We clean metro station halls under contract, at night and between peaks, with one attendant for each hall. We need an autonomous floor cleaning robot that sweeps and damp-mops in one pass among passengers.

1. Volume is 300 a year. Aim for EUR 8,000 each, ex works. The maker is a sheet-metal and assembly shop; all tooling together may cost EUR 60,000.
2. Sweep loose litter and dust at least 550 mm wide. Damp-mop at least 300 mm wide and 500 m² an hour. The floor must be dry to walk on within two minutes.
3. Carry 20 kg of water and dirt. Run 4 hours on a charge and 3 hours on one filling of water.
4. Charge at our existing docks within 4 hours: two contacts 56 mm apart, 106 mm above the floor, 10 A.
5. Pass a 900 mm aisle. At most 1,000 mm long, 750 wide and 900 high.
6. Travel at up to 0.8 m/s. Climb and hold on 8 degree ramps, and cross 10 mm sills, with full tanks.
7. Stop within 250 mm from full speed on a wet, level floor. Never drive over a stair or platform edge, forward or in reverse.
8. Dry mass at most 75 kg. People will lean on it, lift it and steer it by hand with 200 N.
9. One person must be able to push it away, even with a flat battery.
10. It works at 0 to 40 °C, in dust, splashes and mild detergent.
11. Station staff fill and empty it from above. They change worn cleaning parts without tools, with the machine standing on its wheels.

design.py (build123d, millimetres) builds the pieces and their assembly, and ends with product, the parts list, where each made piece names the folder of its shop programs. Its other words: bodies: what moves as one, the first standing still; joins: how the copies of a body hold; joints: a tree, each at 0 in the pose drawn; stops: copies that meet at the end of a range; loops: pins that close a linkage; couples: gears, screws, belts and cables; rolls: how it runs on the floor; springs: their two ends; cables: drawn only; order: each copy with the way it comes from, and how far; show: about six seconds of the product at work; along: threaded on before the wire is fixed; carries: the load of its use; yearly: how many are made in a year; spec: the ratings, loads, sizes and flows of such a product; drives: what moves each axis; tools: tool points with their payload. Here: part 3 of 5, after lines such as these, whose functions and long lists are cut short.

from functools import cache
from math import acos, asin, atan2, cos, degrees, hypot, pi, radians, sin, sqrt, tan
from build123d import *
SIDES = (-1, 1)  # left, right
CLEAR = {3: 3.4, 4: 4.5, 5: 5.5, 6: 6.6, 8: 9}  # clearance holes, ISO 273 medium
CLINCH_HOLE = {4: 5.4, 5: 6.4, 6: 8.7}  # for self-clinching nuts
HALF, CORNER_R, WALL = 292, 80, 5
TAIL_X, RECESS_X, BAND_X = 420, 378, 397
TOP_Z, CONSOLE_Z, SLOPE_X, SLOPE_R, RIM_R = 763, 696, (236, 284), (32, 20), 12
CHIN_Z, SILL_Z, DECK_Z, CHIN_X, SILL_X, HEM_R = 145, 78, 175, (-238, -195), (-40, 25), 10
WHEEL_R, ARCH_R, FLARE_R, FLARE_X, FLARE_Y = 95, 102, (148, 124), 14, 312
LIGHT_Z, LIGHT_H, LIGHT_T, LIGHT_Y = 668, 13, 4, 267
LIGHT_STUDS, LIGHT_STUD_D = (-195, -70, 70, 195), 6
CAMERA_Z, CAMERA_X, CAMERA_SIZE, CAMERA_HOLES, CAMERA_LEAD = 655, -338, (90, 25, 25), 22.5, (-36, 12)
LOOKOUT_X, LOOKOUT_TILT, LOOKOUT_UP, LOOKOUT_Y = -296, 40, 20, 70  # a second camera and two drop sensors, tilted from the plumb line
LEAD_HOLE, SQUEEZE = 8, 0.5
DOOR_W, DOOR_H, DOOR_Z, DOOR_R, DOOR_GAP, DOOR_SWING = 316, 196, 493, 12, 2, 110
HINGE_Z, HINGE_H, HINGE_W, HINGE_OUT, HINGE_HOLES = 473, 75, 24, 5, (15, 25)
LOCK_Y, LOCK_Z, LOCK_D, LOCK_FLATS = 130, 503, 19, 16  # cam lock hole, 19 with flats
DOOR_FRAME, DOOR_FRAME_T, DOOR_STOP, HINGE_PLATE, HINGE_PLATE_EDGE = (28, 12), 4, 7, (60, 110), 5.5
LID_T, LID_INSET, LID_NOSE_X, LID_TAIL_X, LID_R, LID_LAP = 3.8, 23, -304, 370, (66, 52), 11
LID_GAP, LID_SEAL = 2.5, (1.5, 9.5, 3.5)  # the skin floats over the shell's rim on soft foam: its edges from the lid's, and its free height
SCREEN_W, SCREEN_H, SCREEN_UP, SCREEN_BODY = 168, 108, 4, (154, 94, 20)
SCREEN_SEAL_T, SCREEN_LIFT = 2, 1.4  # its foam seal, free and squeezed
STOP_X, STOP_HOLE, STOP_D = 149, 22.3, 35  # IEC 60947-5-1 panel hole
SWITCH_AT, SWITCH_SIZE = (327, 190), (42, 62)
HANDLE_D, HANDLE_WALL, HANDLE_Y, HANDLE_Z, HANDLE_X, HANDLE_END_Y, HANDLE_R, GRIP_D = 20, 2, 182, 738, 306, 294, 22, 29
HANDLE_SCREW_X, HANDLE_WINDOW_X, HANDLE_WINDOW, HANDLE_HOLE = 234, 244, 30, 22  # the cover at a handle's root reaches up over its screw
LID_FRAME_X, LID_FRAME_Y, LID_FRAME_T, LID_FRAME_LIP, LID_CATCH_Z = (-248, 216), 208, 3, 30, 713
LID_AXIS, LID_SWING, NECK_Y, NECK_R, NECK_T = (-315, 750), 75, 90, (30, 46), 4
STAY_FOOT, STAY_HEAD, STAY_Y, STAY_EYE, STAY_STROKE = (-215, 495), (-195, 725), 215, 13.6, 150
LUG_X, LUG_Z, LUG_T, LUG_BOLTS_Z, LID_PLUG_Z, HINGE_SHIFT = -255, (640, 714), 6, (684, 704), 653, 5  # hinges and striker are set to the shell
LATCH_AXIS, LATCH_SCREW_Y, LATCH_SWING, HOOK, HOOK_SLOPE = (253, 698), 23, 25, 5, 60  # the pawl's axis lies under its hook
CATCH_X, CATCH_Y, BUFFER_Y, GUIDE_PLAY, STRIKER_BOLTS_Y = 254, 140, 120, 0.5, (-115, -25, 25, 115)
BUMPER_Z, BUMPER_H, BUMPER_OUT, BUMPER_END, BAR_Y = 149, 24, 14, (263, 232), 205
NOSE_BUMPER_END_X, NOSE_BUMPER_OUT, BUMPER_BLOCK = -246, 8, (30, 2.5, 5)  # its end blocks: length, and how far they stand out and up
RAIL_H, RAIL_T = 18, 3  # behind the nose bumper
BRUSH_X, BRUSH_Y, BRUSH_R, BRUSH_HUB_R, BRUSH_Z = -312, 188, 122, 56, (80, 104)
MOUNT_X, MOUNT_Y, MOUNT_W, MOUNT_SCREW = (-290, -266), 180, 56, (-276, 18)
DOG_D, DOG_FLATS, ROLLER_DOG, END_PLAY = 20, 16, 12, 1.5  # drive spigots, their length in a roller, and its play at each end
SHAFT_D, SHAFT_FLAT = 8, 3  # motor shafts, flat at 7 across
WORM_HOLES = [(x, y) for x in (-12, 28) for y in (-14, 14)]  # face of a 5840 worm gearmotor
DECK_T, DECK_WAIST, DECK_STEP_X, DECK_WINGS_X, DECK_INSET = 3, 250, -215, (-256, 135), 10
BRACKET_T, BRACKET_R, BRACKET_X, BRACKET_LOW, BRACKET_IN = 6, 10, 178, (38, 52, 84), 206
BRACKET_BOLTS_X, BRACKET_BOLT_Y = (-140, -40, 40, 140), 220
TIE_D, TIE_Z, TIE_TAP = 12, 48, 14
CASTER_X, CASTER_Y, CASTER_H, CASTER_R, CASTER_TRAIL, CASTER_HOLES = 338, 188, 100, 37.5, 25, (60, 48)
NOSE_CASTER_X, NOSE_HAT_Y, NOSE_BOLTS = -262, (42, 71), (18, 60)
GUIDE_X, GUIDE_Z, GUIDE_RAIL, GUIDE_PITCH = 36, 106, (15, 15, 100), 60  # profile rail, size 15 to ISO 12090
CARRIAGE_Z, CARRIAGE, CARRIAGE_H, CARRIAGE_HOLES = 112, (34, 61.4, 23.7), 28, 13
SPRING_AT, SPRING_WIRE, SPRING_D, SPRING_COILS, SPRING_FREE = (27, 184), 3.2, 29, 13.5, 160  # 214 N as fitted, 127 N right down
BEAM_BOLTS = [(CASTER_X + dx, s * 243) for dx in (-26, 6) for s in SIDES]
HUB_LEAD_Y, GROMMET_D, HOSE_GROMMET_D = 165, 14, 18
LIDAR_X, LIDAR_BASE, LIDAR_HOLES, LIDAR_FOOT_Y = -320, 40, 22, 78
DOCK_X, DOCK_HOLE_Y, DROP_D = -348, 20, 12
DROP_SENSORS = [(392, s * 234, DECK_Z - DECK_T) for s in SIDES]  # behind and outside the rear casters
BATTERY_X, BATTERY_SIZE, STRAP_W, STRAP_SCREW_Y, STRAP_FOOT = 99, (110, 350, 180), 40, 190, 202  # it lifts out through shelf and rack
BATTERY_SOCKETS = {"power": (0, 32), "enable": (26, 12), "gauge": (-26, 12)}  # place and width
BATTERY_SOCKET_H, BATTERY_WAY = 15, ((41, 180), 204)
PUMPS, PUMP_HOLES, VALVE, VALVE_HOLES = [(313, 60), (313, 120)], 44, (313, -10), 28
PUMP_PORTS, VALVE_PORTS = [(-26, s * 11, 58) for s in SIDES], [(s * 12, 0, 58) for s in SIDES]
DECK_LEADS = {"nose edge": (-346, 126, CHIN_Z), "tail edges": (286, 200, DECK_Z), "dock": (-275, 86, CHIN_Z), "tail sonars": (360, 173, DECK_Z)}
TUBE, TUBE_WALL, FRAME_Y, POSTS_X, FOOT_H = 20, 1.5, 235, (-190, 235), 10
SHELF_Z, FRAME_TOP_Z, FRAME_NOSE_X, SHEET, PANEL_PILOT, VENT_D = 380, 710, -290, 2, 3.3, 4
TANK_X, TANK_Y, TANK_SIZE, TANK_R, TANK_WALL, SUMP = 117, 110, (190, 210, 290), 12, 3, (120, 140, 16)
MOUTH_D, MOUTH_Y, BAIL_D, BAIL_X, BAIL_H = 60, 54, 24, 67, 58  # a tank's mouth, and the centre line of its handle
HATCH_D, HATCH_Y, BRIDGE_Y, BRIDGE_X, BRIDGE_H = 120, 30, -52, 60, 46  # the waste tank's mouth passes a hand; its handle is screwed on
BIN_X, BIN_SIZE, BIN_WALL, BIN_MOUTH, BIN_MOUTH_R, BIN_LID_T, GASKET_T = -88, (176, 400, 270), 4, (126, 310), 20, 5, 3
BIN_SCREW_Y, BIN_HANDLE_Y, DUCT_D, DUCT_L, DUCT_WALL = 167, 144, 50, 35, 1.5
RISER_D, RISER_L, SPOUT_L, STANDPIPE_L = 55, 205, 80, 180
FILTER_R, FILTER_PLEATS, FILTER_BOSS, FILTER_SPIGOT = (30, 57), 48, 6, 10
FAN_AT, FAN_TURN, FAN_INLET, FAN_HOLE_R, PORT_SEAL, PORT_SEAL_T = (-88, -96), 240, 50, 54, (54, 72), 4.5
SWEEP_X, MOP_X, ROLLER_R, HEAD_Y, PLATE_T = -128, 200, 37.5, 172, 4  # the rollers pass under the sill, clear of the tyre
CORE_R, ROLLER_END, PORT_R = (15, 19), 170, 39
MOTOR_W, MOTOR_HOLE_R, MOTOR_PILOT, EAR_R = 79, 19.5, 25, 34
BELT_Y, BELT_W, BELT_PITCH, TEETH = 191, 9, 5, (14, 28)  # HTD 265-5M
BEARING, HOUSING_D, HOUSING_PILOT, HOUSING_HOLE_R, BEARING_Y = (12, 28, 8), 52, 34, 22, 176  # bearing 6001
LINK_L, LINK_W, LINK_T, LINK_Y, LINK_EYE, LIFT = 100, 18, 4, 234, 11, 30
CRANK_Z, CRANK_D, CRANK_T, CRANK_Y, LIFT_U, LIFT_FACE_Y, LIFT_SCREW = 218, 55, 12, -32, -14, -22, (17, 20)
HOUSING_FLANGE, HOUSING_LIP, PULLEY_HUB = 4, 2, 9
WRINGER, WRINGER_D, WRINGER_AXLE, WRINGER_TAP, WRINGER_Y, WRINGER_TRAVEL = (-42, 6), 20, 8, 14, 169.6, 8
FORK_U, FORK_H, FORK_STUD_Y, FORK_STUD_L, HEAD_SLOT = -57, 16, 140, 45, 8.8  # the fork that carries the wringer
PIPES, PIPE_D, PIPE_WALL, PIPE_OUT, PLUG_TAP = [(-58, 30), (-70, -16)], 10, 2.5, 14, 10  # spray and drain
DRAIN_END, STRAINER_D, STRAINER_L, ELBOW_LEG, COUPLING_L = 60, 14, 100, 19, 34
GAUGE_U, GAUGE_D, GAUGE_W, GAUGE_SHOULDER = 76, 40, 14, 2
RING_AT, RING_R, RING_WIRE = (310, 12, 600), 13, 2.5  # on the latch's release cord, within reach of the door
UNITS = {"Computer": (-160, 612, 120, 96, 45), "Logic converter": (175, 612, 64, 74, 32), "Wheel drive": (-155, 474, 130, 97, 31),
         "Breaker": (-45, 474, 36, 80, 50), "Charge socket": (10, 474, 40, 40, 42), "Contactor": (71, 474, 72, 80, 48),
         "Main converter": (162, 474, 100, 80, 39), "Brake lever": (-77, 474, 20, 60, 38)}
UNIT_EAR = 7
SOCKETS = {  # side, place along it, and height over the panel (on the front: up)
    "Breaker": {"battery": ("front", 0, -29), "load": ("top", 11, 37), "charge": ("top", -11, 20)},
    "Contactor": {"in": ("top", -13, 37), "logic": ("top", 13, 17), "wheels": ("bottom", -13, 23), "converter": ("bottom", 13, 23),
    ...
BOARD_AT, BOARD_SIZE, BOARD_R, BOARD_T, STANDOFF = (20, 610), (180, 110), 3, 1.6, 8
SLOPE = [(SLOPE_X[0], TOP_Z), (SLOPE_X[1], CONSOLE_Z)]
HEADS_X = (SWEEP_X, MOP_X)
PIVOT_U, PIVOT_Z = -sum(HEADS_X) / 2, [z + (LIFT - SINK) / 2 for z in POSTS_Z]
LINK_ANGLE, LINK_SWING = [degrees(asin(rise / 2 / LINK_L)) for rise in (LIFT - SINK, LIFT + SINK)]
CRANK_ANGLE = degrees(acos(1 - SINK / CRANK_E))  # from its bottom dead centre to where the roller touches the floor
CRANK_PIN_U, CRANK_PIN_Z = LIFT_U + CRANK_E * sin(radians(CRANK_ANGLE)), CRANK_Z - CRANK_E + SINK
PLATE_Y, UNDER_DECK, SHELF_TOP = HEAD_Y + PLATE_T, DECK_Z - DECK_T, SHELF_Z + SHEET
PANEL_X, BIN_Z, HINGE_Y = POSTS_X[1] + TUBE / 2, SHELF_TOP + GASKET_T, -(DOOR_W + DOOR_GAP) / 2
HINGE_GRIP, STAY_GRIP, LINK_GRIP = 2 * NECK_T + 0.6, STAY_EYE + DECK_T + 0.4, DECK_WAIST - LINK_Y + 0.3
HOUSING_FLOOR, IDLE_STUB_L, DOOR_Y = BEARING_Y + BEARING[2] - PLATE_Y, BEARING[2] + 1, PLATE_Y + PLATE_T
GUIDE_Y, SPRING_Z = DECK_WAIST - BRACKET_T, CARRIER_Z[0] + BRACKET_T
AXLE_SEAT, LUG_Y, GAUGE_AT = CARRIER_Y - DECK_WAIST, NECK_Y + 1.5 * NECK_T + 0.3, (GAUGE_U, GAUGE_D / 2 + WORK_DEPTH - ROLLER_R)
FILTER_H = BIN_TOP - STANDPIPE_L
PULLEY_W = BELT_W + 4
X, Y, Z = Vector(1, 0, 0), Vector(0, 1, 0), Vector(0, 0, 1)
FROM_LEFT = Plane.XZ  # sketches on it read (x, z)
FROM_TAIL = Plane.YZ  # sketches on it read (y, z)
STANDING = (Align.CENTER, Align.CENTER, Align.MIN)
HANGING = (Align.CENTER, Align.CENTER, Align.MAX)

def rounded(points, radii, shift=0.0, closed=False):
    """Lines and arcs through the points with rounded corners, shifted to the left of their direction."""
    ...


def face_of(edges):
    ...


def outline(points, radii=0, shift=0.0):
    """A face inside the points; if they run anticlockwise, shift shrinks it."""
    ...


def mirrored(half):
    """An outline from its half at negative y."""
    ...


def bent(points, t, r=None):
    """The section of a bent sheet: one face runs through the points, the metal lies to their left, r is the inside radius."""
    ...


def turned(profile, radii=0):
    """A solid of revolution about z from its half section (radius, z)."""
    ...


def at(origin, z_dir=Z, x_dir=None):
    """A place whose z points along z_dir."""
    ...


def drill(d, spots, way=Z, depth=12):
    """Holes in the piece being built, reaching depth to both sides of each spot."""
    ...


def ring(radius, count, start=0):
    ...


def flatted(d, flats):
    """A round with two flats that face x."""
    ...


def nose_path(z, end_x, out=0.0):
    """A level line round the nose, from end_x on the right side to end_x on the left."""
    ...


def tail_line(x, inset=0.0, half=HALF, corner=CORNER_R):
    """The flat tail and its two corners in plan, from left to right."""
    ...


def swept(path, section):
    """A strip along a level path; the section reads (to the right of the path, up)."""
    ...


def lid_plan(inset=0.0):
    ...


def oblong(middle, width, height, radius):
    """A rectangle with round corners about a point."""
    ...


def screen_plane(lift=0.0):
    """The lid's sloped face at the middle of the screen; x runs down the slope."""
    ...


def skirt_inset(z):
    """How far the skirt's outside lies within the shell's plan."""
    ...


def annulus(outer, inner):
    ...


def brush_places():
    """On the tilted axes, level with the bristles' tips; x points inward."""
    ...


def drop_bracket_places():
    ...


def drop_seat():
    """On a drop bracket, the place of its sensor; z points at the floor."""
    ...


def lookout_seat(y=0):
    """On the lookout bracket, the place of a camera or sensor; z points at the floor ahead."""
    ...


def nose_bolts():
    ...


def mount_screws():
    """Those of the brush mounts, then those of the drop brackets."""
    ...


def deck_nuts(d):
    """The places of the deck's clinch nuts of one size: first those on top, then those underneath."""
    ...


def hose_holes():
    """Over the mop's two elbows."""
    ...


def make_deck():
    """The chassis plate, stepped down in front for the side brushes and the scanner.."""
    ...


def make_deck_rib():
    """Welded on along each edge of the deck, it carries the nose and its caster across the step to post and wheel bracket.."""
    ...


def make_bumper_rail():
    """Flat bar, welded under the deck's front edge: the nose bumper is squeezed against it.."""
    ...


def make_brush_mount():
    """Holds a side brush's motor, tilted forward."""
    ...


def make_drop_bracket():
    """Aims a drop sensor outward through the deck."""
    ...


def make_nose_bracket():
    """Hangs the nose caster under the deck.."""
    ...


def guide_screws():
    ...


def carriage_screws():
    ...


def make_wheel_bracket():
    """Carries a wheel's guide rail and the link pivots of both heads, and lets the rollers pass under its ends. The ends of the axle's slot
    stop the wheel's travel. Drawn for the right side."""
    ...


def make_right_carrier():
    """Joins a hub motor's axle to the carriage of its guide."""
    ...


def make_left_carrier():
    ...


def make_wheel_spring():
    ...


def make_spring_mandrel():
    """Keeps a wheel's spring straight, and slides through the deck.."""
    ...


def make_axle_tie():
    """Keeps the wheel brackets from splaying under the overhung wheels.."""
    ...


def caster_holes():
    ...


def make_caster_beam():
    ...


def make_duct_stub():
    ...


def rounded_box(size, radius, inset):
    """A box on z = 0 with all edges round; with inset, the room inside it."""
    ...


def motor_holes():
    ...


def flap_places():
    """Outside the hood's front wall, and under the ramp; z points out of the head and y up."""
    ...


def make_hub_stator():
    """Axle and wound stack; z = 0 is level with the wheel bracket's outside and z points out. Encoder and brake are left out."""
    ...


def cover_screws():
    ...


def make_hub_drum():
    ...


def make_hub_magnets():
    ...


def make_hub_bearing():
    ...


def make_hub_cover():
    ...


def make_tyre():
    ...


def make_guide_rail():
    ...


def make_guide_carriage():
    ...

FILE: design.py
def make_gauge_wheel():
    top, r = -GAUGE_SHOULDER - 0.2, GAUGE_D / 2
    return turned([(4.05, top - GAUGE_W), (r, top - GAUGE_W), (r, top), (4.05, top)], [0, 4, 4, 0])  # its bearing is left out


def make_caster_plate():
    with BuildPart() as plate:
        with BuildSketch():
            RectangleRounded(CASTER_HOLES[0] + 16, CASTER_HOLES[1] + 16, 8)
        extrude(amount=-3)
        Cylinder(23, 11, align=HANGING)
        Cylinder(6, 17, align=HANGING)
        drill(CLEAR[6], caster_holes())
    return plate.part


def make_caster_fork():
    axle = (CASTER_TRAIL, CASTER_R - CASTER_H)
    with BuildPart() as fork:
        with BuildSketch(FROM_LEFT):
            add(outline([(-16, -17), (axle[0] - 8, axle[1] - 10), (axle[0] + 12, axle[1] - 10), (axle[0] + 6, -30), (16, -17)], [0, 8, 8, 10, 0]))
        extrude(amount=17, both=True)
        with Locations((0, 0, -21)):
            Box(100, 28, 60, align=HANGING, mode=Mode.SUBTRACT)
        with Locations((0, 0, -11)):
            Cylinder(23, 8, align=HANGING)
            Hole(6.05, 6.2)
        with Locations(at((axle[0], 0, axle[1]), Y)):
            Cylinder(4, 38)
    return fork.part


def make_caster_wheel():
    half = [(4.05, -13.8), (10, -13.8), (10, -6), (27, -6), (27, -12.5), (CASTER_R, -12.5)]
    return turned(mirrored(half), [0, 0, 0, 0, 0, 6, 6, 0, 0, 0, 0, 0])


def make_worm_motor():
    """z = 0 is the face with the output shaft."""
    with BuildPart() as motor:
        with BuildSketch():
            add(oblong((9, 0), 58, 40, 5))
        extrude(amount=-32)
        with Locations(at((38, 0, -16), X)):
            Cylinder(15.5, 57, align=STANDING)
        drill(SHAFT_D + 0.1, [(0, 0)], depth=20)
        drill(4, WORM_HOLES, depth=9)
    return motor.part


def motor_shaft(inside, length):
    """With a flat that faces x."""
    with BuildPart() as shaft:
        with Locations((0, 0, -inside)):
            Cylinder(SHAFT_D / 2, inside + length, align=STANDING)
        with Locations((SHAFT_FLAT + 2, 0, 6)):
            Box(4, SHAFT_D, length, align=STANDING, mode=Mode.SUBTRACT)
    return shaft.part


def roller_motor(profile):
    with BuildPart() as motor:
        add(turned([*profile, (MOTOR_PILOT / 2, 0), (MOTOR_PILOT / 2, 2), (0, 2)]))
        drill(SHAFT_D + 0.1, [(0, 0)], depth=60)
        drill(4, motor_holes(), depth=8)
    return motor.part


def make_sweep_motor():
    return roller_motor([(0, -80), (26, -80), (28.5, -77), (28.5, 0)])


def make_mop_motor():
    return roller_motor([(0, -84), (21, -84), (21, -36), (26, -36), (26, 0)])


def pulley_r(teeth):
    return teeth * BELT_PITCH / (2 * pi) - 0.57  # HTD 5M: the tips lie 0.57 under the pitch line


def pulley(teeth, bore, hub):
    """The hub with its set screw lies at the high end of z."""
    r = pulley_r(teeth)
    with BuildPart() as wheel:
        with BuildSketch():
            Circle(r)
            with PolarLocations(r - 0.6, teeth):
                Circle(1.5, mode=Mode.SUBTRACT)
        extrude(amount=PULLEY_W)
        with Locations((0, 0, 0.5), (0, 0, PULLEY_W - 0.5)):
            Cylinder(r + 2.5, 1)
        Cylinder(hub / 2, PULLEY_W + PULLEY_HUB, align=STANDING)
        Hole(bore / 2)
        drill(4, [(hub / 2, 0, PULLEY_W + PULLEY_HUB / 2)], X, hub / 2)
    return wheel.part


def make_belt():
    small, large = map(pulley_r, TEETH)
    slope = asin((large - small) / MOTOR_W)
    with BuildPart() as belt:
        for back, mode in ((1.2, Mode.ADD), (0, Mode.SUBTRACT)):
            with BuildSketch():
                with BuildLine():
                    low, high = [[(s * (r + back) * cos(slope), w + (r + back) * sin(slope)) for s in SIDES] for r, w in ((large, 0), (small, MOTOR_W))]
                    ThreePointArc(low[0], (0, -large - back), low[1])
                    Line(low[1], high[1])
                    ThreePointArc(high[1], (0, MOTOR_W + small + back), high[0])
                    Line(high[0], low[0])
                make_face()
            extrude(amount=BELT_W, mode=mode)
    return belt.part


def roller_core(radius):
    """Flats at the high end of z take the drive stub, the round socket takes the idle one; both leave end play."""
    with BuildPart() as core:
        Cylinder(radius, 2 * ROLLER_END)
        with BuildSketch(Plane.XY.offset(ROLLER_END)):
            add(flatted(DOG_D, DOG_FLATS))
        extrude(amount=-ROLLER_DOG - END_PLAY, mode=Mode.SUBTRACT)
        drill(DOG_D, [(0, 0, -ROLLER_END)], depth=ROLLER_DOG + END_PLAY)
    return core.part


def make_sweep_roller():
    with BuildPart() as roller:  # six spiral rows of bristles
        add(roller_core(CORE_R[0]))
        for k in range(6):
            row = Rot(0, 0, 60 * k) * Pos(0, 0, 2 - ROLLER_END) * outline([(CORE_R[0] - 2, -2), (ROLLER_R - 0.3, -4), (ROLLER_R - 0.3, 4), (CORE_R[0] - 2, 2)])
            add(Solid.extrude_linear_with_rotation(row, (0, 0, 0), (0, 0, 2 * ROLLER_END - 4), 60))
    return roller.part


def make_sponge():
    core, end = CORE_R[1], ROLLER_END - 2
    return turned([(core, -end), (ROLLER_R, -end), (ROLLER_R, end), (core, end)], [0, 4, 4, 0])


def make_wringer():
    """It rolls on the rising sponge and squeezes it by a quarter; its sealed bearings are left out."""
    bore, end = WRINGER_AXLE / 2 + 0.05, WRINGER_Y - 0.5
    return turned([(bore, -end), (WRINGER_D / 2, -end), (WRINGER_D / 2, end), (bore, end)], [0, 1, 1, 0])


def wringer_ends():
    return [(0, 0, s * WRINGER_Y) for s in SIDES]


def make_wringer_axle():
    with BuildPart() as axle:
        Cylinder(WRINGER_AXLE / 2, 2 * WRINGER_Y)
        drill(5, wringer_ends(), depth=WRINGER_TAP)
    return axle.part


def make_strainer():
    """A mesh sock whose collar, at z = 0, is pushed over the drain pipe; the mesh is drawn as a wall."""
    r, tight = STRAINER_D / 2, (PIPE_D - SQUEEZE) / 2
    return turned([(tight, 0), (tight, -6), (r - 0.5, -6), (r - 0.5, 1 - STRAINER_L), (0, 1 - STRAINER_L), (0, -STRAINER_L), (r, -STRAINER_L), (r, 0)])


def make_side_brush():
    low, high = BRUSH_Z
    tufts = lambda r, depth: outline([p for pair in zip(ring(r, 54), ring(r - depth, 54, 180 / 54)) for p in pair])
    with BuildPart() as brush:  # the bristles, as they lie bent on the floor, are a fluted cone
        for z, r, depth in ((0, BRUSH_R, 9), (low + 2, BRUSH_HUB_R - 3, 3)):
            with BuildSketch(Plane.XY.offset(z)):
                add(tufts(r, depth))
        loft(ruled=True)
        Cone(BRUSH_R - 42, BRUSH_HUB_R - 24, low + 2, align=STANDING, mode=Mode.SUBTRACT)
        add(turned([(0, low), (BRUSH_HUB_R, low), (BRUSH_HUB_R, high), (0, high)], [0, 2, 6, 0]))
        with BuildSketch(Plane.XY.offset(high)):
            add(flatted(DOG_D, DOG_FLATS))
        extrude(amount=low - high, mode=Mode.SUBTRACT)
    return brush.part


def make_brush_washer():
    return turned([(3.2, 0), (12.5, 0), (12.5, 1.5), (3.2, 1.5)])


def make_nose_bumper():
    """A contact strip under the shell's chin; it lies against its rail, and its foot hooks round it."""
    front, back, foot = -DECK_INSET, -DECK_INSET - RAIL_T, -DECK_T - RAIL_H
    section = outline([(back - 4, -BUMPER_H), (NOSE_BUMPER_OUT, -BUMPER_H), (NOSE_BUMPER_OUT, 0), (front + 1, 0), (front + 1, -DECK_T), (front, -DECK_T),
                       (front, foot), (back, foot), (back, foot + 10), (back - 4, foot + 10)], [0, 7, 4, 0, 0, 0, 0, 0, 0, 0])
    length, out, up = BUMPER_BLOCK
    with BuildPart() as bumper:
        add(swept(nose_path(CHIN_Z, NOSE_BUMPER_END_X), section))
        with BuildSketch(FROM_TAIL.offset(NOSE_BUMPER_END_X)):  # moulded end blocks
            inner, outer, low, high = HALF + 0.5, HALF + NOSE_BUMPER_OUT + out, CHIN_Z - BUMPER_H, CHIN_Z + up
            add([oblong((s * (inner + outer) / 2, (low + high) / 2), outer - inner, high - low, 3) for s in SIDES])
        extrude(amount=-length)
    return bumper.part


def tail_bumper(path):
    """A contact strip that lies on the skirt's drafted wall."""
    back = lambda z: 0.15 - skirt_inset(BUMPER_Z + z)
    half = BUMPER_H / 2
    section = outline([(back(-half), -half), (4, -half), (BUMPER_OUT - 2, 3 - half), (BUMPER_OUT - 2, half - 3), (4, half), (back(half), half)],
                      [0, 2, 5, 5, 2, 0])
    return swept(Pos(0, 0, BUMPER_Z) * path, section)


def make_left_bumper():
    corner = Vector(TAIL_X - CORNER_R, CORNER_R - HALF)
    turn = 90 - degrees(asin((BUMPER_END[1] + corner.Y) / CORNER_R))
    bend = [corner + Vector(sin(radians(a)), -cos(radians(a))) * CORNER_R for a in (0, turn / 2, turn)]
    return tail_bumper(Wire([Edge.make_line((BUMPER_END[0], -HALF), bend[0]), Edge.make_three_point_arc(*bend)]))


def make_right_bumper():
    with BuildPart() as bumper:
        add(make_left_bumper())
        mirror(about=Plane.XZ, mode=Mode.REPLACE)
    return bumper.part


def make_tail_bumper():
    return tail_bumper(Wire([Edge.make_line((TAIL_X, -BAR_Y), (TAIL_X, BAR_Y))]))


def make_light_strip():
    with BuildPart() as light:
        add(swept(Pos(0, 0, LIGHT_Z) * Wire(tail_line(BAND_X)),
                  outline([(0, -LIGHT_H / 2), (LIGHT_T, -LIGHT_H / 2), (LIGHT_T, LIGHT_H / 2), (0, LIGHT_H / 2)], [0, 3, 3, 0])))
        with BuildSketch(FROM_TAIL):
            with Locations((0, LIGHT_Z)):
                SlotOverall(2 * LIGHT_Y, LIGHT_H + 1)
        extrude(amount=TAIL_X, mode=Mode.INTERSECT)
        r = (LIGHT_STUD_D + SQUEEZE) / 2
        stud = turned([(0, 0), (r, 0), (r, WALL + 0.2), (r + 0.8, WALL + 0.2), (r - 1, WALL + 4), (0, WALL + 4)])  # barbed
        add([at((BAND_X, y, LIGHT_Z), -X) * stud for y in LIGHT_STUDS])
    return light.part


def make_screen():
    with BuildPart() as screen:  # z = 0 lies on its seal
        with BuildSketch():
            RectangleRounded(SCREEN_H, SCREEN_W, 6)
        extrude(amount=3)
        with BuildSketch(Plane.XY.offset(3)):
            RectangleRounded(SCREEN_H - 4, SCREEN_W - 4, 4)
        extrude(amount=-1.5, mode=Mode.SUBTRACT)
        with BuildSketch():
            RectangleRounded(SCREEN_BODY[1], SCREEN_BODY[0], 5)
        extrude(amount=-SCREEN_BODY[2])
        drill(4, [(0, s * 37.5, -SCREEN_BODY[2]) for s in SIDES], depth=8)
    return screen.part


def make_screen_glass():
    with BuildPart() as glass:
        with BuildSketch(Plane.XY.offset(1.5)):
            RectangleRounded(SCREEN_H - 4, SCREEN_W - 4, 4)
        extrude(amount=1.5)
    return glass.part


def make_stop_button():
    r = STOP_D / 2
    return turned([(0, 0), (8, 0), (8, 6), (r - 1, 6), (r, 15), (0, 16.5)], [0, 0, 0, 1, 2, 0])


def make_stop_collar():
    return turned([(0, -20), (11, -20), (11, 0), (STOP_D / 2, 0), (STOP_D / 2 - 1, 2), (8, 2), (8, 0), (0, 0)])


def make_stop_contacts():
    with BuildPart() as block:  # ring nut with two NC contacts
        Cylinder(15, 18, align=HANGING)
        with Locations((0, 0, -18)):
            Box(30, 30, 26, align=HANGING)
        Hole(11, 18)
    return block.part


def make_switch_panel():
    with BuildPart() as panel:
        with BuildSketch():
            RectangleRounded(*SWITCH_SIZE, 4)
        extrude(amount=1.5)
        with BuildSketch():
            RectangleRounded(SWITCH_SIZE[0] - 6, SWITCH_SIZE[1] - 6, 4)
        extrude(amount=-20)
        side = SWITCH_SIZE[0] / 2 - 3
        with Locations(*[(s * side, 0, -1) for s in SIDES]):
            Box(5, 12, 17, align=HANGING, mode=Mode.SUBTRACT)
        with BuildSketch(FROM_LEFT):  # two spring catches
            catch = [(side - 1.2, -18), (side, -18), (side, -10), (side + 0.6, -LID_T - 0.1), (side, -LID_T - 0.1), (side, -2), (side - 1.2, -2)]
            add([outline([(s * x, z) for x, z in catch]) for s in SIDES])
        extrude(amount=5, both=True)
        with BuildSketch(FROM_LEFT):  # rocker
            add(outline([(-17, 1), (3, 1), (3, 2.5), (-7, 3), (-17, 5.5)]))
        extrude(amount=20, both=True)
        with Locations((12, -8, 1.5)):  # cap of the service port
            Box(10, 28, 2)
        with Locations((12, 17, 1.5)):  # reset button
            Cylinder(5, 2)
    return panel.part


def make_grip_button():
    return turned([(0, -20), (7.9, -20), (7.9, 0), (12.5, 0), (12.5, 4), (10, 4), (10, 3), (9, 3), (9, 7), (0, 8)], [0, 0, 0, 0, 1, 0, 0, 0, 2, 0])


def make_grip_cap():
    return turned([(0, -12), (7.5, -12), (8.3, -10), (8.3, 0), (GRIP_D / 2, 0), (GRIP_D / 2, 6), (0, 8)], [0, 0, 0, 0, 0, 5, 0])


def hinge_leaf(side, knuckles):
    """One leaf about the pin's axis; knuckles count in fifths of the length from the middle."""
    step = HINGE_H / 5
    with BuildPart() as leaf:
        with BuildSketch(FROM_TAIL.offset(-HINGE_OUT)):
            add(oblong((side * (HINGE_W + 4.8) / 2, 0), HINGE_W - 4.8, HINGE_H, 3))
            with Locations(*[(side * 5, k * step) for k in knuckles]):
                Rectangle(10, step - 0.2)
        extrude(amount=3)
        with Locations(*[(0, 0, k * step) for k in knuckles]):
            Cylinder(4.5, step - 0.2)
        with Locations(*[at((3 - HINGE_OUT, side * HINGE_HOLES[0], k * HINGE_HOLES[1]), X) for k in SIDES]):
            CounterSinkHole(CLEAR[4] / 2, 4.6, 5, 90)
    return leaf.part


def make_hinge_leaf():
    with BuildPart() as leaf:
        add(hinge_leaf(-1, (-2, 0, 2)))
        Cylinder(2, HINGE_H - 1)
    return leaf.part


def make_hinge_wing():
    with BuildPart() as wing:
        add(hinge_leaf(1, (-1, 1)))
        with Locations(*[Rot(0, 0, DOOR_SWING) * Pos(4 - HINGE_OUT, -3.5, k * HINGE_H / 5) for k in SIDES]):  # lugs that end the swing
            Box(2, 7, HINGE_H / 5 - 0.2)
        Hole(2.05)
    return wing.part


def make_lock_barrel():
    with BuildPart() as barrel:  # z = 0 lies on the door
        add(turned([(0, 0), (11.5, 0), (10.5, 3), (0, 3)]))
        with BuildSketch():
            add(flatted(LOCK_D, LOCK_FLATS))
        extrude(amount=-16)
        Hole(6.05)
    return barrel.part


def make_key():
    with BuildPart() as key:  # the plug with its key
        with Locations((0, 0, -16)):
            Cylinder(6, 19, align=STANDING)
        with BuildSketch(FROM_TAIL):
            add(outline([(-4, 3), (4, 3), (4, 5), (13, 6), (11, 22), (-11, 22), (-13, 6), (-4, 5)], [0, 0, 0, 2, 3, 3, 2, 0]))
        extrude(amount=2.5, both=True)
    return key.part


def make_lock_cam():
    with BuildPart() as cam:  # cranked to lie behind the door frame
        with BuildSketch(FROM_LEFT):
            add(bent([(-8, -18), (18, -18), (18, -WALL - DOOR_FRAME_T - SHEET), (34, -WALL - DOOR_FRAME_T - SHEET)], SHEET, 1))
        extrude(amount=8, both=True)
    return cam.part


def stay_line(angle):
    """From a stay's foot to its head, with the lid open so far."""
    (x, z), (head_x, head_z) = LID_AXIS, STAY_HEAD
    return Vector(x - STAY_FOOT[0], 0, z - STAY_FOOT[1]) + Vector(head_x - x, 0, head_z - z).rotate(Axis.Y, -angle)


STAY_L, STAY_WAY = stay_line(0).length, stay_line(0).normalized()
STAY_TRAVEL = stay_line(LID_SWING).length - STAY_L
STAY_LEANS = [degrees(atan2(stay_line(angle).X, stay_line(angle).Z) - atan2(STAY_WAY.X, STAY_WAY.Z)) for angle in range(LID_SWING + 1)]
PISTON_Z = 28 + STAY_STROKE - STAY_TRAVEL  # with the lid shut, 14 mm of the stroke are in reserve


def stay_half(profile, eye_z):
    with BuildPart() as half:
        add(turned(profile))
        with Locations(at((0, 0, eye_z), Y)):
            Cylinder(7, STAY_EYE)
            Hole(3.05, STAY_EYE)
    return half.part


def make_stay_tube():
    gland = 36 + STAY_STROKE
    return stay_half([(0, 5), (4, 5), (4, 24), (7.5, 24), (7.5, gland + 10), (3.05, gland + 10), (3.05, gland), (6.05, gland), (6.05, 28), (0, 28)], 0)


def make_stay_rod():
    piston = [(0, 0), (5.5, 0), (5.5, 2), (3, 2), (3, 6), (5.5, 6), (5.5, 8), (3, 8)]
    return stay_half([*[(r, PISTON_Z + z) for r, z in piston], (3, STAY_L - 5), (0, STAY_L - 5)], STAY_L)


def make_stay_piston():
    return turned([(r, PISTON_Z + z) for r, z in ((3, 2), (6.45, 2), (6.45, 6), (3, 6))])  # the piston's ring


def make_lid_latch():
    """The case, about its pawl's axis. Its trip lever, coil and contacts are left out."""
    back, middle = PANEL_X - LATCH_AXIS[0], FRAME_TOP_Z - TUBE / 2 - LATCH_AXIS[1]
    with BuildPart() as case:
        with BuildSketch(FROM_TAIL.offset(back)):
            add(oblong((0, middle), 2 * LATCH_SCREW_Y + 14, TUBE - 2, 4))
        extrude(amount=SHEET)
        with BuildSketch(FROM_TAIL.offset(back)):
            add(oblong((0, middle - 2.5), 32, TUBE + 5, 2))
        extrude(amount=26)
        with Locations((4.5, 0, -7)):
            Box(22, 5.4, 30, align=STANDING, mode=Mode.SUBTRACT)
        with Locations(at((0, 0, 0), Y)):
            Cylinder(2.5, 10)
        drill(CLEAR[4], [(back, s * LATCH_SCREW_Y, middle) for s in SIDES], X)
    return case.part


def make_latch_pawl():
    """The closing striker pushes it aside by its steep slope, and it springs over the striker's edge. That edge bears just behind the axis,
    so a pull on the lid draws the hook in.."""
    edge, under, rise = CATCH_X - LATCH_AXIS[0], LID_CATCH_Z + LID_FRAME_T + 0.2 - LATCH_AXIS[1], 11
    tip, throat, back = edge - HOOK, edge + 1.5, edge + 8
    with BuildPart() as pawl:
        with BuildSketch(FROM_LEFT):
            add(outline([(-6, -6), (6, -6), (back, 4), (back, under + 1 + rise), (tip + rise / tan(radians(HOOK_SLOPE)), under + 1 + rise), (tip, under + 1),
                         (tip, under), (throat, under), (throat, under - 8), (-6, 4)], [5, 5, 5, 4, 1, 0, 0, 0.5, 3, 3]))
        extrude(amount=2.5, both=True)
        drill(5.1, [(0, 0, 0)], Y)
    return pawl.part


def make_release_ring():
    with BuildPart() as pull:
        Torus(RING_R, RING_WIRE / 2)
    return pull.part


def make_lid_plug():
    """A mated pair."""
    tight = (GROMMET_D + SQUEEZE) / 2
    return turned([(0, -34), (4, -34), (6, -28), (6, -LUG_T - 2), (tight, -LUG_T), (tight, 0), (9, 0), (9, 3), (6, 3), (6, 22), (4, 28), (0, 28)])


def lid_layer(low, high):
    """The lid from the side, between two heights over the shell's rim."""
    under, over = [rounded([(LID_NOSE_X - 10, TOP_Z), *SLOPE, (LID_TAIL_X + 10, CONSOLE_Z)], SLOPE_R, lift) for lift in (low, high)]
    return face_of([*under, *over, Edge.make_line(under[0] @ 0, over[0] @ 0), Edge.make_line(under[-1] @ 1, over[-1] @ 1)])


def make_rim_seal():
    """Foam tape all round under the lid's edge, drawn free."""
    outer, inner, height = LID_SEAL
    with BuildPart() as seal:
        with BuildSketch(FROM_LEFT):
            add(lid_layer(LID_GAP - height, LID_GAP))
        extrude(amount=HALF, both=True)
        with BuildSketch():
            add(lid_plan(outer))
            add(lid_plan(inner), mode=Mode.SUBTRACT)
        extrude(amount=2 * TOP_Z, mode=Mode.INTERSECT)
    return seal.part


def lid_seal(plane, section):
    """Rubber that fills an opening of the lid, and takes its curve. Its lips are left out."""
    with BuildPart() as seal:
        with BuildSketch(FROM_LEFT):
            add(lid_layer(LID_GAP, LID_GAP + LID_T + 0.4))
        extrude(amount=HANDLE_D, both=True)
        with BuildSketch(plane):
            add(section)
        extrude(amount=40, both=True, mode=Mode.INTERSECT)
    return seal.part


def make_handle_cover():
    with BuildPart() as cover:  # it straddles the handle's sleeve
        add(lid_seal(Plane.XY.offset(TOP_Z), oblong((HANDLE_WINDOW_X, 0), HANDLE_WINDOW + SQUEEZE, HANDLE_WINDOW + SQUEEZE, 3.5)))
        drill(HANDLE_HOLE, [(sum(SLOPE_X) / 2, 0, HANDLE_Z)], X, 30)
    return cover.part


def make_handle_sleeve():
    return lid_seal(FROM_TAIL.offset(sum(SLOPE_X) / 2), Pos(0, HANDLE_Z) * annulus(HANDLE_HOLE + SQUEEZE, HANDLE_D - SQUEEZE))


def make_battery():
    """With a sunk handle."""
    length, width, height = BATTERY_SIZE
    with BuildPart() as pack:
        add(rounded_box(BATTERY_SIZE, 5, 0))
        with BuildSketch(Plane.XY.offset(height)):
            RectangleRounded(60, 110, 10)
        extrude(amount=-38, mode=Mode.SUBTRACT)
        with Locations((0, 0, height)):
            Box(18, 110, 10, align=HANGING)
        for y, across in BATTERY_SOCKETS.values():
            with Locations((length / 2 - 16, y, height)):
                Box(22, across, BATTERY_SOCKET_H, align=STANDING)
    return pack.part


def make_lidar():
    with BuildPart() as lidar:
        with BuildSketch():
            RectangleRounded(60, 60, 6)
        extrude(amount=48)
        add(turned([(0, 48), (28, 48), (28, 54), (26, 55), (23, 78), (25, 79), (25, 86), (0, 86)]))
        drill(3, [(i * LIDAR_HOLES, j * LIDAR_HOLES) for i in SIDES for j in SIDES], depth=6)
    return lidar.part


def make_camera():
    with BuildPart() as camera:  # z = 0 is its back
        with BuildSketch():
            SlotOverall(*CAMERA_SIZE[:2])
        extrude(amount=CAMERA_SIZE[2])
        drill(10, [(x, 0, CAMERA_SIZE[2]) for x in (-30, -10, 15, 30)], depth=1)
        drill(3, [(s * CAMERA_HOLES, 0) for s in SIDES], depth=6)
    return camera.part


def push_in_sensor(d, wall):
    """Its rubber sleeve is pressed into a hole of diameter d up to the rim, and its bead springs out behind the wall.."""
    r, tight = d / 2, (d + SQUEEZE) / 2
    return turned([(0, -20), (r - 1, -20), (r - 1, -wall - 5), (r + 1, -wall - 1), (tight, -wall - 0.3), (tight, 0), (r + 2, 0), (r + 1, 2),
                   (r - 2, 2), (r - 2, 1), (0, 1)])


def dock_contact_places():
    return [at((-44, s * 28, -36), -X) for s in SIDES]


def make_dock_block():
    with BuildPart() as block:  # hangs under the deck and reaches forward under the bumper
        with BuildSketch(FROM_LEFT):
            add(outline([(10, 0), (-10, 0), (-10, -24), (-44, -24), (-44, -48), (10, -48)], [0, 0, 3, 0, 0, 8]))
        extrude(amount=55, both=True)
        add([place * make_dock_contact() for place in dock_contact_places()], mode=Mode.SUBTRACT)
        drill(4, [(0, s * DOCK_HOLE_Y) for s in SIDES], depth=10)
    return block.part


def make_dock_contact():
    with BuildPart() as contact:
        Box(18, 36, 4)
    return contact.part


def footed(length, width, holes):
    with BuildPart() as foot:
        with BuildSketch():
            RectangleRounded(length, width, 5)
        extrude(amount=3)
        drill(CLEAR[4], [(s * holes, 0) for s in SIDES])
    return foot.part


def make_pump():
    with BuildPart() as pump:
        add(footed(2 * PUMP_HOLES + 14, 44, PUMP_HOLES))
        with Locations((-24, 0, 3)):
            Box(26, 42, 42, align=STANDING)
        with Locations(at((-11, 0, 24), X)):
            Cylinder(18, 47, align=STANDING)
        with Locations(*PUMP_PORTS):
            Cylinder(3.5, 13, align=HANGING)
    return pump.part


def make_valve():
    with BuildPart() as valve:
        add(footed(2 * VALVE_HOLES + 14, 30, VALVE_HOLES))
        Box(40, 28, 45, align=STANDING)
        with Locations(at((0, -14, 26), -Y)):
            Cylinder(13, 20, align=STANDING)
        with Locations(*VALVE_PORTS):
            Cylinder(3.5, 13, align=HANGING)
    return valve.part


def make_elbow():
    with BuildPart() as elbow:  # z = 0 is the pipe's end; its leg points along x
        with Locations((0, 0, -10)):
            Cylinder(8.5, 20, align=STANDING)
        with Locations(at((0, 0, 3), X)):
            Cylinder(6.5, ELBOW_LEG, align=STANDING)
        with Locations((0, 0, -10)):
            Hole((PIPE_D - SQUEEZE) / 2, 10)
        drill(7, [(0, 0, 0)], depth=7)
        drill(6, [(ELBOW_LEG, 0, 3)], X, ELBOW_LEG)
    return elbow.part


def make_elbow_clip():
    return turned([(8.3, -9.5), (9, -9.5), (9, -4), (8.3, -4)])  # a closed band


def make_hose_coupling():
    """One barb lies in the elbow's leg, below z = 0, and the hose goes over the other; both halves as one."""
    return turned([(2, -9), (3, -9), (3.4, -7), (3.4, 0), (7, 0), (7, COUPLING_L - 12), (3.5, COUPLING_L - 12), (3.5, COUPLING_L - 2), (3, COUPLING_L),
                   (2, COUPLING_L)])


def make_coupling_clip():
    return turned([(6.3, -7), (7, -7), (7, -1.5), (6.3, -1.5)])  # a closed band


def make_fan():
    with BuildPart() as fan:  # z = 0 is the inlet face, bedded on sealant under the shelf
        add(turned([(0, -105), (36, -105), (42, -98), (42, -56), (66, -52), (66, 0), (FAN_INLET / 2 + 1, 0), (FAN_INLET / 2 + 1, -20), (0, -20)],
                   [0, 0, 0, 0, 8, 2, 0, 0, 0]))
        with Locations(at((0, 46, -30), X)):  # exhaust horn
            Cylinder(17, 80, align=STANDING)
        with Locations(at((80, 46, -30), X)):
            Hole(14, 25)
        drill(4, ring(FAN_HOLE_R, 3), depth=8)
    return fan.part


def make_filter():
    """It hangs under the bin's lid, above the dirt, and comes off with it."""
    (inner, outer), cap, top = FILTER_R, 4, FILTER_H - FILTER_BOSS
    with BuildPart() as cartridge:
        with BuildSketch():
            add(outline([p for pair in zip(ring(outer - 2, FILTER_PLEATS), ring(inner, FILTER_PLEATS, 180 / FILTER_PLEATS)) for p in pair]))
        extrude(amount=top)
        with Locations((0, 0, cap / 2), (0, 0, top - cap / 2)):
            Cylinder(outer, cap)
        spigot = RISER_D / 2 - PIPE_WALL + SQUEEZE / 2
        add(turned([(0, -FILTER_SPIGOT), (spigot - 2, -FILTER_SPIGOT), (spigot, 3 - FILTER_SPIGOT), (spigot, 0), (20, 0), (20, FILTER_H), (0, FILTER_H)]))
        drill(2 * spigot - 7, [(0, 0, 0)], depth=top - cap)
        drill(4, [(0, 0, FILTER_H)], depth=FILTER_BOSS + 1)
    return cartridge.part


def tank_plug(mouth, reach):
    """A plug with a bead, and a float switch on a tube of this length. A quick coupling and a socket face x: the tank is carried shut.."""
    r, tight = mouth / 2, mouth / 2 + SQUEEZE
    with BuildPart() as cap:
        add(turned([(0, -12), (r - 1, -12), (r + 1.5, -TANK_WALL - 2), (tight, -TANK_WALL - 0.5), (tight, 0), (r + 5, 0), (r + 5, 6),
                    (24, 7), (22, 26), (0, 26)]))
        with Locations(at((0, 0, 15), X)):
            Cylinder(7, 46, align=STANDING)
            Cylinder(3.5, 58, align=STANDING)
        with Locations(at((0, -15, 15), X)):
            Cylinder(5, 34, align=STANDING)
        Cylinder(4, reach, align=HANGING)
        with Locations((0, 0, 22 - reach)):
            Cylinder(14, 26)
    return cap.part


def make_tank_cap():
    return tank_plug(MOUTH_D, TANK_SIZE[2] + 6)  # its tube draws from the sump


def make_waste_cap():
    return tank_plug(HATCH_D, 58)  # the water falls in from the plug's underside, so nothing can siphon back


def make_bridge_handle():
    with BuildPart() as handle:
        with BuildSketch(FROM_LEFT):
            half = [(BRIDGE_X + 10, 0), (BRIDGE_X + 10, 16), (BRIDGE_X - 8, BRIDGE_H)]
            add(outline(half + [(-x, z) for x, z in reversed(half)], [0, 8, 16, 16, 8, 0]))
            add(oblong((0, 0), 2 * BRIDGE_X - 22, 2 * BRIDGE_H - 24, 14), mode=Mode.SUBTRACT)
        extrude(amount=10, both=True)
        with Locations(*[(s * BRIDGE_X, 0, BRIDGE_H) for s in SIDES]):
            CounterBoreHole(CLEAR[5] / 2, 5, BRIDGE_H - 7)
    return handle.part

def make_bin_handle():
    feet = [(s * BIN_HANDLE_Y, 0) for s in SIDES]
    with BuildPart() as handle:
        with BuildSketch():
            with Locations(feet[0]):
                Circle(6)
        sweep(path=FROM_LEFT * Wire(rounded([feet[0], (-BIN_HANDLE_Y, 52), (BIN_HANDLE_Y, 52), feet[1]], 16)))
        drill(5, feet, depth=12)
    return handle.part


def socket(name, label):
    """The place of a socket on a unit's case; z points out of it."""
    (width, height, depth), (side, a, b) = UNITS[name][2:], SOCKETS[name][label]
    return at(*{"front": ((a, b, depth), Z), "top": ((a, height / 2, b), Y), "bottom": ((a, -height / 2, b), -Y),
                "right": ((width / 2, a, b), X), "left": ((-width / 2, a, b), -X)}[side])


def panel_unit(name, fins=0, glands=False):
    """A case with two screw ears and keyed sockets, or glands for leads of its own, on z = 0.."""
    width, height, depth = UNITS[name][2:]
    with BuildPart() as case:
        with BuildSketch():
            RectangleRounded(min(width, 40), height + 4 * UNIT_EAR, 4)
        extrude(amount=2)
        with BuildSketch():
            RectangleRounded(width, height, 3)
        extrude(amount=depth)
        if fins:
            with Locations((0, 8, depth)), GridLocations((width - 16) / fins, 0, fins, 1):
                Box(4, height - 16, 8, align=HANGING, mode=Mode.SUBTRACT)
        with BuildSketch(*[Plane(socket(name, label)) for label in SOCKETS[name]]):
            if glands:
                add(annulus(5.5, 3.2))
            else:
                RectangleRounded(12.6, 12.6, 1)
                add(outline([(-5.3, -5.3), (5.3, -5.3), (5.3, 2.3), (2.3, 5.3), (-5.3, 5.3)]), mode=Mode.SUBTRACT)
        extrude(amount=5)
        drill(CLEAR[4], [(0, s * (height / 2 + UNIT_EAR)) for s in SIDES])
    return case.part


def make_breaker():
    with BuildPart() as breaker:
        add(panel_unit("Breaker"))
        with Locations((0, 6, UNITS["Breaker"][4])):  # toggle
            Box(24, 8, 12, align=STANDING)
    return breaker.part


def make_charge_socket():
    with BuildPart() as socket:
        add(panel_unit("Charge socket"))
        with Locations((0, 3, UNITS["Charge socket"][4])):
            Hole(10, 15)
    return socket.part


def brake_adjusters():
    width, height, depth = UNITS["Brake lever"][2:]
    return [(s * (width / 2 - 3), -height / 2 - 8, depth - 5) for s in SIDES]


def make_brake_lever():
    """Pulled, it latches, its two Bowden cables lift the hubs' brakes, and its cam forces two contacts open."""
    depth = UNITS["Brake lever"][4]
    with BuildPart() as lever:
        add(panel_unit("Brake lever", glands=True))
        with BuildSketch(FROM_TAIL):
            add(outline([(-29, depth), (-15, depth), (-9, depth + 18), (30, depth + 18), (30, depth + 28), (-21, depth + 28)], [0, 0, 6, 4, 4, 10]))
        extrude(amount=6, both=True)
        with Locations(*[at(spot, Y) for spot in brake_adjusters()]):
            Cylinder(2.5, 8, align=STANDING)
    return lever.part


def grommet(hole):
    r, bore = hole / 2, hole / 2 - 2.5
    return turned([(bore, -DECK_T - 2), (r - 0.5, -DECK_T - 2), (r + 0.8, -DECK_T), (r, -DECK_T), (r, 0), (r + 2, 0), (r + 2, 2), (bore, 2)])


def make_grommet():
    return grommet(GROMMET_D)


def make_hose_grommet():
    return grommet(HOSE_GROMMET_D)  # the hose slides in it as the mop lifts


# Standard parts

HEX_KEY = {3: 2.5, 4: 3, 5: 4, 6: 5, 8: 6}


def screw(head, d, length, key):
    """The head's half section from the shank outward and up, with a hexagon socket."""
    with BuildPart() as part:
        add(turned([(0, -length), (d / 2 - 0.4, -length), (d / 2, 0.4 - length), *head]))
        with BuildSketch(Plane.XY.offset(head[-1][1])):
            RegularPolygon(key / 2, 6, major_radius=False)
        extrude(amount=-0.4 * d, mode=Mode.SUBTRACT)
    return part.part


@cache
def standard(name):
    """A standard part by its catalogue name."""
    kind, size = name.split()
    d, length = ([float(v) for v in size.lstrip("M").split("x")] + [0])[:2]
    r = d / 2
    if kind == "ISO4762":
        head = {3: 5.5, 4: 7, 5: 8.5, 6: 10, 8: 13}[d] / 2
        return screw([(r, 0), (head, 0), (head, 0.9 * d), (head - 0.1 * d, d), (0, d)], d, length, HEX_KEY[d])
    if kind == "ISO7380":
        head = {3: 5.7, 4: 7.6, 5: 9.5, 6: 10.5}[d] / 2
        return screw([(r, 0), (head, 0), (head, 0.1 * d), (0.75 * head, 0.38 * d), (0.45 * head, 0.55 * d), (0, 0.55 * d)], d, length, 0.6 * d)
    if kind == "ISO10642":
        return screw([(r, -0.62 * d), (1.12 * d, 0), (0, 0)], d, length, 0.6 * d)
    if kind == "ISO4026":
        return screw([(r, 0), (0, 0)], d, length, r)
    if kind == "TAPPING":
        return screw([(r, 0), (0.95 * d, 0), (0.95 * d, 0.48 * d), (0.63 * d, 0.83 * d), (0, 0.83 * d)], d, length, r)
    if kind == "ISO4032":
        return nut(d, *{4: (7, 3.2), 6: (10, 5.2), 16: (24, 14.8)}[d])
    if kind == "CLINCH":
        shank, (body, height) = CLINCH_HOLE[d] / 2, {4: (7.9, 2), 5: (8.7, 2), 6: (11, 4)}[d]
        return turned([(r, -0.9), (shank, -0.9), (shank, 0), (body / 2, 0), (body / 2, height), (r, height)])
    if kind == "FOOT":
        return turned([(0, -length), (0.84 * r, -length), (r, 0), (0, 0)])
    if kind == "DIN6799":
        return clip(d, {5: 11, 6: 12}[d])
    if kind == "DIN466":
        return turned([(r, 0), (d, 0), (d, 1.3 * d), (2 * d, 1.3 * d), (2 * d, 2.3 * d), (r, 2.3 * d)])
    if kind == "STUD":
        return turned([(0, 0), (r, 0), (r, length - 0.6), (r - 0.6, length), (0, length)])
    if kind == "ISO7089":
        inner, outer, low, high = {6: (3.2, 6, 0, 1.6)}[d]
    else:
        inner, outer, low, high = {"INSERT": (r, r + 0.5, -length, 0), "STANDOFF": (r, 2.1, 0, length)}[kind]
    return turned([(inner, low), (outer, low), (outer, high), (inner, high)])


def nut(d, flats, height):
    with BuildPart() as part:
        with BuildSketch():
            RegularPolygon(flats / 2, 6, major_radius=False)
        extrude(amount=height)
        Hole(d / 2)
    return part.part


def clip(groove, outside):
    with BuildPart() as part:  # open toward x
        with BuildSketch():
            add(annulus(outside, groove))
            add(outline([(0, -0.42 * groove), (outside, -0.42 * groove), (outside, 0.42 * groove), (0, 0.42 * groove)]), mode=Mode.SUBTRACT)
        extrude(amount=0.7)
    return part.part


def bearing_ring(inner, outer):
    return turned([(inner / 2, 0), (outer / 2, 0), (outer / 2, BEARING[2]), (inner / 2, BEARING[2])])


def make_thumb_screw():
    return turned([(0, -10), (2, -10), (2, 0), (4, 0), (4, 6), (8, 6), (8, 9.5), (0, 9.5)])  # DIN 464 M4x10


# Places

def heads(*places):
    """Places drawn about a roller's axis: first in the sweeping head, then in the mop head."""
    return [Pos(x, 0, ROLLER_R) * place for x in HEADS_X for place in places]


def outward(s, y, w=0, u=0):
    """On one side of a head: z points out of it and y up."""
    return at((u, s * y, w), Y * s, X * -s)


def screws(places, points, way=Z):
    """Screws at points of a piece, heads toward way, for each of its places."""
    return [place * at(point, way) for place in places for point in points]


SWEEP, MOP = heads(Location())
HERE = [Location()]
HUBS = [at((0, s * DECK_WAIST, WHEEL_R), Y * s, X) for s in SIDES]
CASTERS = [Pos(CASTER_X, s * CASTER_Y, CASTER_H) for s in SIDES] + [Pos(NOSE_CASTER_X, 0, CASTER_H)]
GUIDES = [at((GUIDE_X, s * GUIDE_Y, GUIDE_Z), Y * -s, X * s) for s in SIDES]
CARRIAGES = [Pos(0, 0, CARRIAGE_Z - GUIDE_Z) * place for place in GUIDES]
SPRING_SEATS = [Pos(SPRING_AT[0], s * SPRING_AT[1], SPRING_Z) for s in SIDES]
GAUGES = [SWEEP * outward(s, HEAD_Y, GAUGE_AT[1], GAUGE_AT[0]) for s in SIDES]
FORK_STUDS = [MOP * at((FORK_U + SHEET, s * FORK_STUD_Y, WRINGER[1]), -X) for s in SIDES]
STRIKER_BOLTS = [at((LID_FRAME_X[1] - LID_FRAME_T, y, HANDLE_Z), -X) for y in STRIKER_BOLTS_Y]
BRUSHES = brush_places()
DROPS = [lookout_seat(s * LOOKOUT_Y) for s in SIDES] + screws(HERE, DROP_SENSORS, -Z) + [place * drop_seat() for place in drop_bracket_places()]
LIFTS = [at((x + LIFT_U, LIFT_FACE_Y, CRANK_Z), -Y, Z) for x in HEADS_X]
CRANKS = [place * Rot(0, 0, CRANK_ANGLE) for place in LIFTS]
CRANK_PINS = [at((x + CRANK_PIN_U, CRANK_Y - LINK_GRIP, CRANK_PIN_Z), Y, Z) for x in HEADS_X]
PIVOTS = [(Vector(x + PIVOT_U, 0, z), s) for x in HEADS_X for s in SIDES for z in PIVOT_Z]
ALONG_LINK = Vector(cos(radians(LINK_ANGLE)), 0, -sin(radians(LINK_ANGLE)))
LINK_PINS = [at(p + Y * s * DECK_WAIST, Y * -s, X) for p, s in PIVOTS]
LINK_POSTS = [at(p + ALONG_LINK * LINK_L + Y * s * PLATE_Y, Y * s, -X) for p, s in PIVOTS]
DRIVE_SIDE, IDLE_SIDE, DOOR_SIDE = [outward(-1, y) for y in (HEAD_Y, -PLATE_Y, -DOOR_Y)]
HOUSINGS = heads(outward(-1, PLATE_Y), outward(1, DOOR_Y))
JOURNALS = [place * Pos(0, 0, BEARING_Y - PLATE_Y) for place in HOUSINGS]
MOTORS = heads(outward(-1, HEAD_Y, MOTOR_W))
LARGE_PULLEYS = heads(outward(-1, BELT_Y - 2))
SMALL_PULLEYS = heads(at((0, -BELT_Y - BELT_W - 2, MOTOR_W), Y, X))
GUARDS = heads(outward(-1, PLATE_Y))
FLAPS = [SWEEP * place for place in flap_places()]
WATER_PIPES = [MOP * at((u, 0, w), Y * s, way) for (u, w), s, way in zip(PIPES, SIDES, (X, -Z))]
PIPE_ENDS = [MOP * at((u, s * (y + PIPE_OUT), w), Y * s, Z) for (u, w), s, y in zip(PIPES, SIDES, (PLATE_Y, DOOR_Y))]
COUPLINGS = screws(PIPE_ENDS, [(ELBOW_LEG, 0, 3)], X)
WRINGER_AT = MOP * at((WRINGER[0], 0, WRINGER[1]), Y)
SCREEN = screen_plane(SCREEN_LIFT).location
HINGE = Pos(RECESS_X + HINGE_OUT, HINGE_Y, HINGE_Z)
LOCK = at((RECESS_X, LOCK_Y, LOCK_Z), X, Y)
LID_PINS = [at((LID_AXIS[0], s * (NECK_Y + 1.5 * NECK_T + 0.3), LID_AXIS[1]), Y * -s, Z) for s in SIDES]
LUG_BOLTS = [at((LUG_X, s * (LUG_Y - NECK_T), z), Y * -s) for s in SIDES for z in LUG_BOLTS_Z]
LID_PLUGS = [at((LUG_X, s * (LUG_Y + LUG_T), LID_PLUG_Z), Y * s) for s in SIDES]
LATCH = Pos(LATCH_AXIS[0], 0, LATCH_AXIS[1])
STAYS = [at((STAY_HEAD[0], s * STAY_Y, STAY_HEAD[1]), -STAY_WAY) for s in SIDES]  # rods downward
STAY_PINS = [at((STAY_FOOT[0], s * (FRAME_Y - TUBE / 2), STAY_FOOT[1]), Y * -s, Z) for s in SIDES]
STAY_PINS += [at((STAY_HEAD[0], s * (LID_FRAME_Y - LID_FRAME_T), STAY_HEAD[1]), Y * s, X) for s in SIDES]
HANDLES = [Pos(HANDLE_X, s * HANDLE_Y, HANDLE_Z) * Rot(90 - 90 * s, 0, 0) for s in SIDES]
ON_PANEL = {name: at((PANEL_X + SHEET, y, z), X, Y) for name, (y, z, *_) in UNITS.items()}
BOARD = at((PANEL_X + STANDOFF, *BOARD_AT), X, Y)
BIN, FAN = Pos(BIN_X, 0, BIN_Z), Pos(*FAN_AT, SHELF_Z) * Rot(0, 0, FAN_TURN)
TANKS = [at((TANK_X, s * TANK_Y, SHELF_TOP), Z, X * -s) for s in SIDES]  # their mouths lie inboard
TANK_CAPS = [Pos((tank * Pos(0, y, TANK_SIZE[2])).position) for tank, y in zip(TANKS, (HATCH_Y, MOUTH_Y))]
CAMERAS = [at((CAMERA_X + CAMERA_SIZE[2], 0, CAMERA_Z), -X, Y), lookout_seat()]
CAMERA_SCREWS = [place * at((s * CAMERA_HOLES, 0, -t), -Z) for place, t in zip(CAMERAS, (SHEET, DECK_T)) for s in SIDES]
LIDAR = Pos(LIDAR_X, 0, CHIN_Z + LIDAR_BASE)
CORNERS = [(x, s * FRAME_Y) for s in SIDES for x in POSTS_X]


def copies(shape, places):
    return [place * shape for place in places]


if __name__ == "__main__":
    worm_motor, worm_shaft, rotor = make_worm_motor(), motor_shaft(20, 22), motor_shaft(60, 30)
    duct_stub = make_duct_stub()
    assembly = Compound(children=[
        make_deck(),  # Deck-1
        make_bumper_rail(),  # Bumper rail-1
        *copies(make_deck_rib(), [at((0, s * (DECK_WAIST - DECK_T / 2), 0), -Y, X) for s in SIDES]),  # Deck rib
        *copies(make_wheel_bracket(), [Rot(0, 0, 90 - 90 * s) for s in SIDES]),  # Wheel bracket
        *copies(standard("ISO4762 M6x10"), [Pos(x, s * BRACKET_BOLT_Y, DECK_Z) for s in SIDES for x in BRACKET_BOLTS_X]),  # Bracket bolt
        at((0, 0, TIE_Z), Y) * make_axle_tie(),  # Axle tie-1
        *copies(standard("ISO7380 M6x16"), [at((0, s * DECK_WAIST, TIE_Z), Y * s) for s in SIDES]),  # Tie screw
        *copies(make_guide_rail(), GUIDES),  # Guide rail
        *copies(standard("ISO7380 M5x12"), screws(GUIDES, [(x, y, -BRACKET_T) for x, y in guide_screws()], -Z)),  # Guide screw
        *copies(make_guide_carriage(), CARRIAGES),  # Guide carriage
        make_left_carrier(),  # Left carrier-1
        make_right_carrier(),  # Right carrier-1
        *copies(standard("ISO4762 M4x10"), screws(CARRIAGES, [(x, y, CARRIAGE_H + BRACKET_T) for x, y in carriage_screws()])),  # Carriage screw
        *copies(make_spring_mandrel(), SPRING_SEATS),  # Spring mandrel
        *copies(standard("ISO7380 M6x20"), screws(SPRING_SEATS, [(0, 0, -BRACKET_T)], -Z)),  # Mandrel screw
        *copies(make_wheel_spring(), SPRING_SEATS),  # Wheel spring
        *copies(make_hub_stator(), HUBS),  # Hub stator
        *copies(make_hub_bearing(), screws(HUBS, [(0, 0, 10), (0, 0, 56)])),  # Hub bearing
        *copies(make_hub_drum(), HUBS),  # Hub drum
        *copies(make_hub_magnets(), HUBS),  # Hub magnets
        *copies(make_hub_cover(), HUBS),  # Hub cover
        *copies(make_tyre(), HUBS),  # Tyre
        *copies(standard("ISO7380 M4x12"), screws(HUBS, [(x, y, 63) for x, y in cover_screws()])),  # Cover screw
        *copies(standard("ISO4032 M16x1.5"), screws(HUBS, [(0, 0, AXLE_SEAT - BRACKET_T)], -Z)),  # Axle nut
        Pos(CASTER_X, 0, 0) * make_caster_beam(),  # Caster beam-1
        *copies(standard("ISO4762 M6x12"), screws(HERE, [(x, y, UNDER_DECK - DECK_T) for x, y in BEAM_BOLTS], -Z)),  # Beam bolt
        Pos(NOSE_CASTER_X, 0, 0) * make_nose_bracket(),  # Nose bracket-1
        *copies(standard("ISO4762 M6x12"), screws(HERE, [(x, y, CHIN_Z - 2 * DECK_T) for x, y in nose_bolts()], -Z)),  # Beam bolt
        *copies(standard("CLINCH M6"), deck_nuts(6)),  # Deck nut
        *copies(standard("CLINCH M5"), deck_nuts(5)),  # Skirt nut
        *copies(standard("CLINCH M4"), deck_nuts(4)),  # Foot nut
        *copies(standard("CLINCH M6"), screws(CASTERS, [(x, y, DECK_T) for x, y in caster_holes()])),  # Beam nut
        *copies(make_caster_plate(), CASTERS),  # Caster plate
        *copies(make_caster_fork(), CASTERS),  # Caster fork
        *copies(make_caster_wheel(), screws(CASTERS, [(CASTER_TRAIL, 0, CASTER_R - CASTER_H)], Y)),  # Caster wheel
        *copies(standard("ISO4762 M6x12"), screws(CASTERS, [(x, y, -3) for x, y in caster_holes()], -Z)),  # Caster screw
        *copies(make_grommet(), [Pos(0, s * HUB_LEAD_Y, DECK_Z) for s in SIDES] + [Pos(*p) for p in DECK_LEADS.values()]),  # Grommet
        *copies(make_hose_grommet(), [Pos(*p) for p in hose_holes()]),  # Hose grommet
        *copies(make_brush_mount(), [Pos(0, s * MOUNT_Y, 0) for s in SIDES]),  # Brush mount
        *copies(make_drop_bracket(), drop_bracket_places()),  # Drop bracket
        *copies(standard("ISO4762 M4x10"), [Pos(x, y, CHIN_Z + DECK_T) for x, y in mount_screws()]),  # Mount screw
